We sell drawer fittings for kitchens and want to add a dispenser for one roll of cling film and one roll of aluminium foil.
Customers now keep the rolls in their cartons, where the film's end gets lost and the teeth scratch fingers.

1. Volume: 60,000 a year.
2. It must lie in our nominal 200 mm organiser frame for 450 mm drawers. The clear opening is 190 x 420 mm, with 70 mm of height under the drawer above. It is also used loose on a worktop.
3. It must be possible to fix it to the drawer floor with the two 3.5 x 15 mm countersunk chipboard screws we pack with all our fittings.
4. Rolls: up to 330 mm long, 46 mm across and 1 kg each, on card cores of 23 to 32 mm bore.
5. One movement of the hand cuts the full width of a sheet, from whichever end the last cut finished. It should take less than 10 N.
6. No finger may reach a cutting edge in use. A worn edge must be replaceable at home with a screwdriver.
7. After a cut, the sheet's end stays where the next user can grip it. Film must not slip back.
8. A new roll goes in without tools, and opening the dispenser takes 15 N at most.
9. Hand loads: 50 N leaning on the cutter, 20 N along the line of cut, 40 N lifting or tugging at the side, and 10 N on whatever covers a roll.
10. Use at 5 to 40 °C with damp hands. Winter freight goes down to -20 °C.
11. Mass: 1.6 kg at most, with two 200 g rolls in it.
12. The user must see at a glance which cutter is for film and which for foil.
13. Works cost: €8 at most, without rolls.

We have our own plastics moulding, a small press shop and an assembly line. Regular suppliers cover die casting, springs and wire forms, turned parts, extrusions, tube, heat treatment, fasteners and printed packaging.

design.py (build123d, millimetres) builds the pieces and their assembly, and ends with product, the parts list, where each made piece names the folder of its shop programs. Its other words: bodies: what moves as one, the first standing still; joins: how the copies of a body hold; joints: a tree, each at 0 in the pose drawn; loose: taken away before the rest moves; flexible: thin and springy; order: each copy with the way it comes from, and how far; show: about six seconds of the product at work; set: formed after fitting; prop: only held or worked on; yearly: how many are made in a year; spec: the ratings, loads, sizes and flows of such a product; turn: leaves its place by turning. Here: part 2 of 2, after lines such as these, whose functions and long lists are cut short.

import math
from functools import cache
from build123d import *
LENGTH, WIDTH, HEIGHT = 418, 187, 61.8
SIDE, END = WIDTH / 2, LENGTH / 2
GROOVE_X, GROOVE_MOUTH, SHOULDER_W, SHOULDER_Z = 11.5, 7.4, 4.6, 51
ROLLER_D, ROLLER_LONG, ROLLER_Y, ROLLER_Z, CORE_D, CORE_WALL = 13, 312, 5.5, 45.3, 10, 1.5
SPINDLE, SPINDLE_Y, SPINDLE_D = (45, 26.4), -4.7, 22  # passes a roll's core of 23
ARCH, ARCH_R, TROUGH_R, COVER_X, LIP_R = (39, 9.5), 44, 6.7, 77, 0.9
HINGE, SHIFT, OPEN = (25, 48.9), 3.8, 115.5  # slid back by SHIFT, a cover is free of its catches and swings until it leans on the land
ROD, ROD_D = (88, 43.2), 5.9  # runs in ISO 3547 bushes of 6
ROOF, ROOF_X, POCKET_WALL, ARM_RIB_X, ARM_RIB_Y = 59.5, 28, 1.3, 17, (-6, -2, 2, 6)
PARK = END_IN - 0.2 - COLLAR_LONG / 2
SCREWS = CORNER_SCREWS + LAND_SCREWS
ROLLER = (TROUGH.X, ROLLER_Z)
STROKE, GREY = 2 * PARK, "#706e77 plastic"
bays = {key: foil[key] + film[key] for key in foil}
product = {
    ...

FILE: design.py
    # the roller lies loose on the film in its trough, and is taken out before its cover is opened
    "joints": [{"name": "roller", "type": "turn-slide", "on": "case", "moves": "roller", "at": [-ROLLER[0], ROLLER_Y, ROLLER[1]], "axis": [0, 0, 1], "about": [0, 1, 0],
                "range": {"slide": [0, 80], "turn": [0, 360]}, "loose": True},
               *bays["joints"]],
    **{key: bays[key] for key in ("limbs", "followers", "stops")},

    "order": [{"put": ["Base-1"]}, *bays["into base"], {"put": ["Deck-1"], "from": [0, 0, 1], "travel": 40},
              {"put": [f"Case screw-{k + 1}" for k in range(len(SCREWS))], "from": [0, 0, -1], "travel": 55}, *bays["onto deck"],
              {"group": "roller", "steps": [{"put": ["Roller core-1"]}, {"put": ["Roller sleeve-1"], "from": [0, 1, 0], "travel": 320}]},
              {"put": ["@roller"], "from": [0, 0, 1], "travel": 30}],
    "show": [{"move": {"foil cover.slide": SHIFT}, "seconds": 0.3}, {"move": {"foil cover.turn": -OPEN}, "seconds": 0.9},
             {"move": {"foil spindle": 360, "film spindle": 360}, "seconds": 0.6},
             {"move": {"foil cover.turn": 0}, "seconds": 0.8}, {"move": {"foil cover.slide": 0}, "seconds": 0.2},
             {"move": {"foil cutter.slide": -STROKE}, "seconds": 1.1}, {"move": {"film cutter.slide": -STROKE}, "seconds": 1.1},
             {"move": {"foil cutter.slide": 0, "film cutter.slide": 0}, "seconds": 1.2}],
    "spec": {"size": [LENGTH, WIDTH, HEIGHT],
             "work": [{"drive": f"{sheet} cutter.slide", "by": "hand", "out": f"{sheet} cutter.slide", "travel": 379, "newtons": 10} for sheet in ("foil", "film")],
             # a hand leans on an arm, pushes it over the blade, lifts and tugs the dispenser by a rod, presses on a cover and forces it against its stops; the film side is alike
             "loads": [{"on": "Foil arm-1", "newtons": 50, "way": [0, 0, -1], "at": [SIDE / 2, PARK, ROOF]},
                       {"on": "Foil arm-1", "newtons": 20, "way": [0, 1, 0], "at": [GROOVE_X, PARK, ROOF]},
                       *[{"on": "Rod-1", "newtons": 40, "way": way, "at": [ROD[0], 0, ROD[1]]} for way in ([0, 0, 1], [1, 0, 0])],
                       {"on": "Right cover-1", "newtons": 10, "way": [0, 0, -1], "at": [SPINDLE[0], SPINDLE_Y, ARCH[1] + ARCH_R]},
                       {"joint": "foil cover.turn", "newtons": 40}]},
}
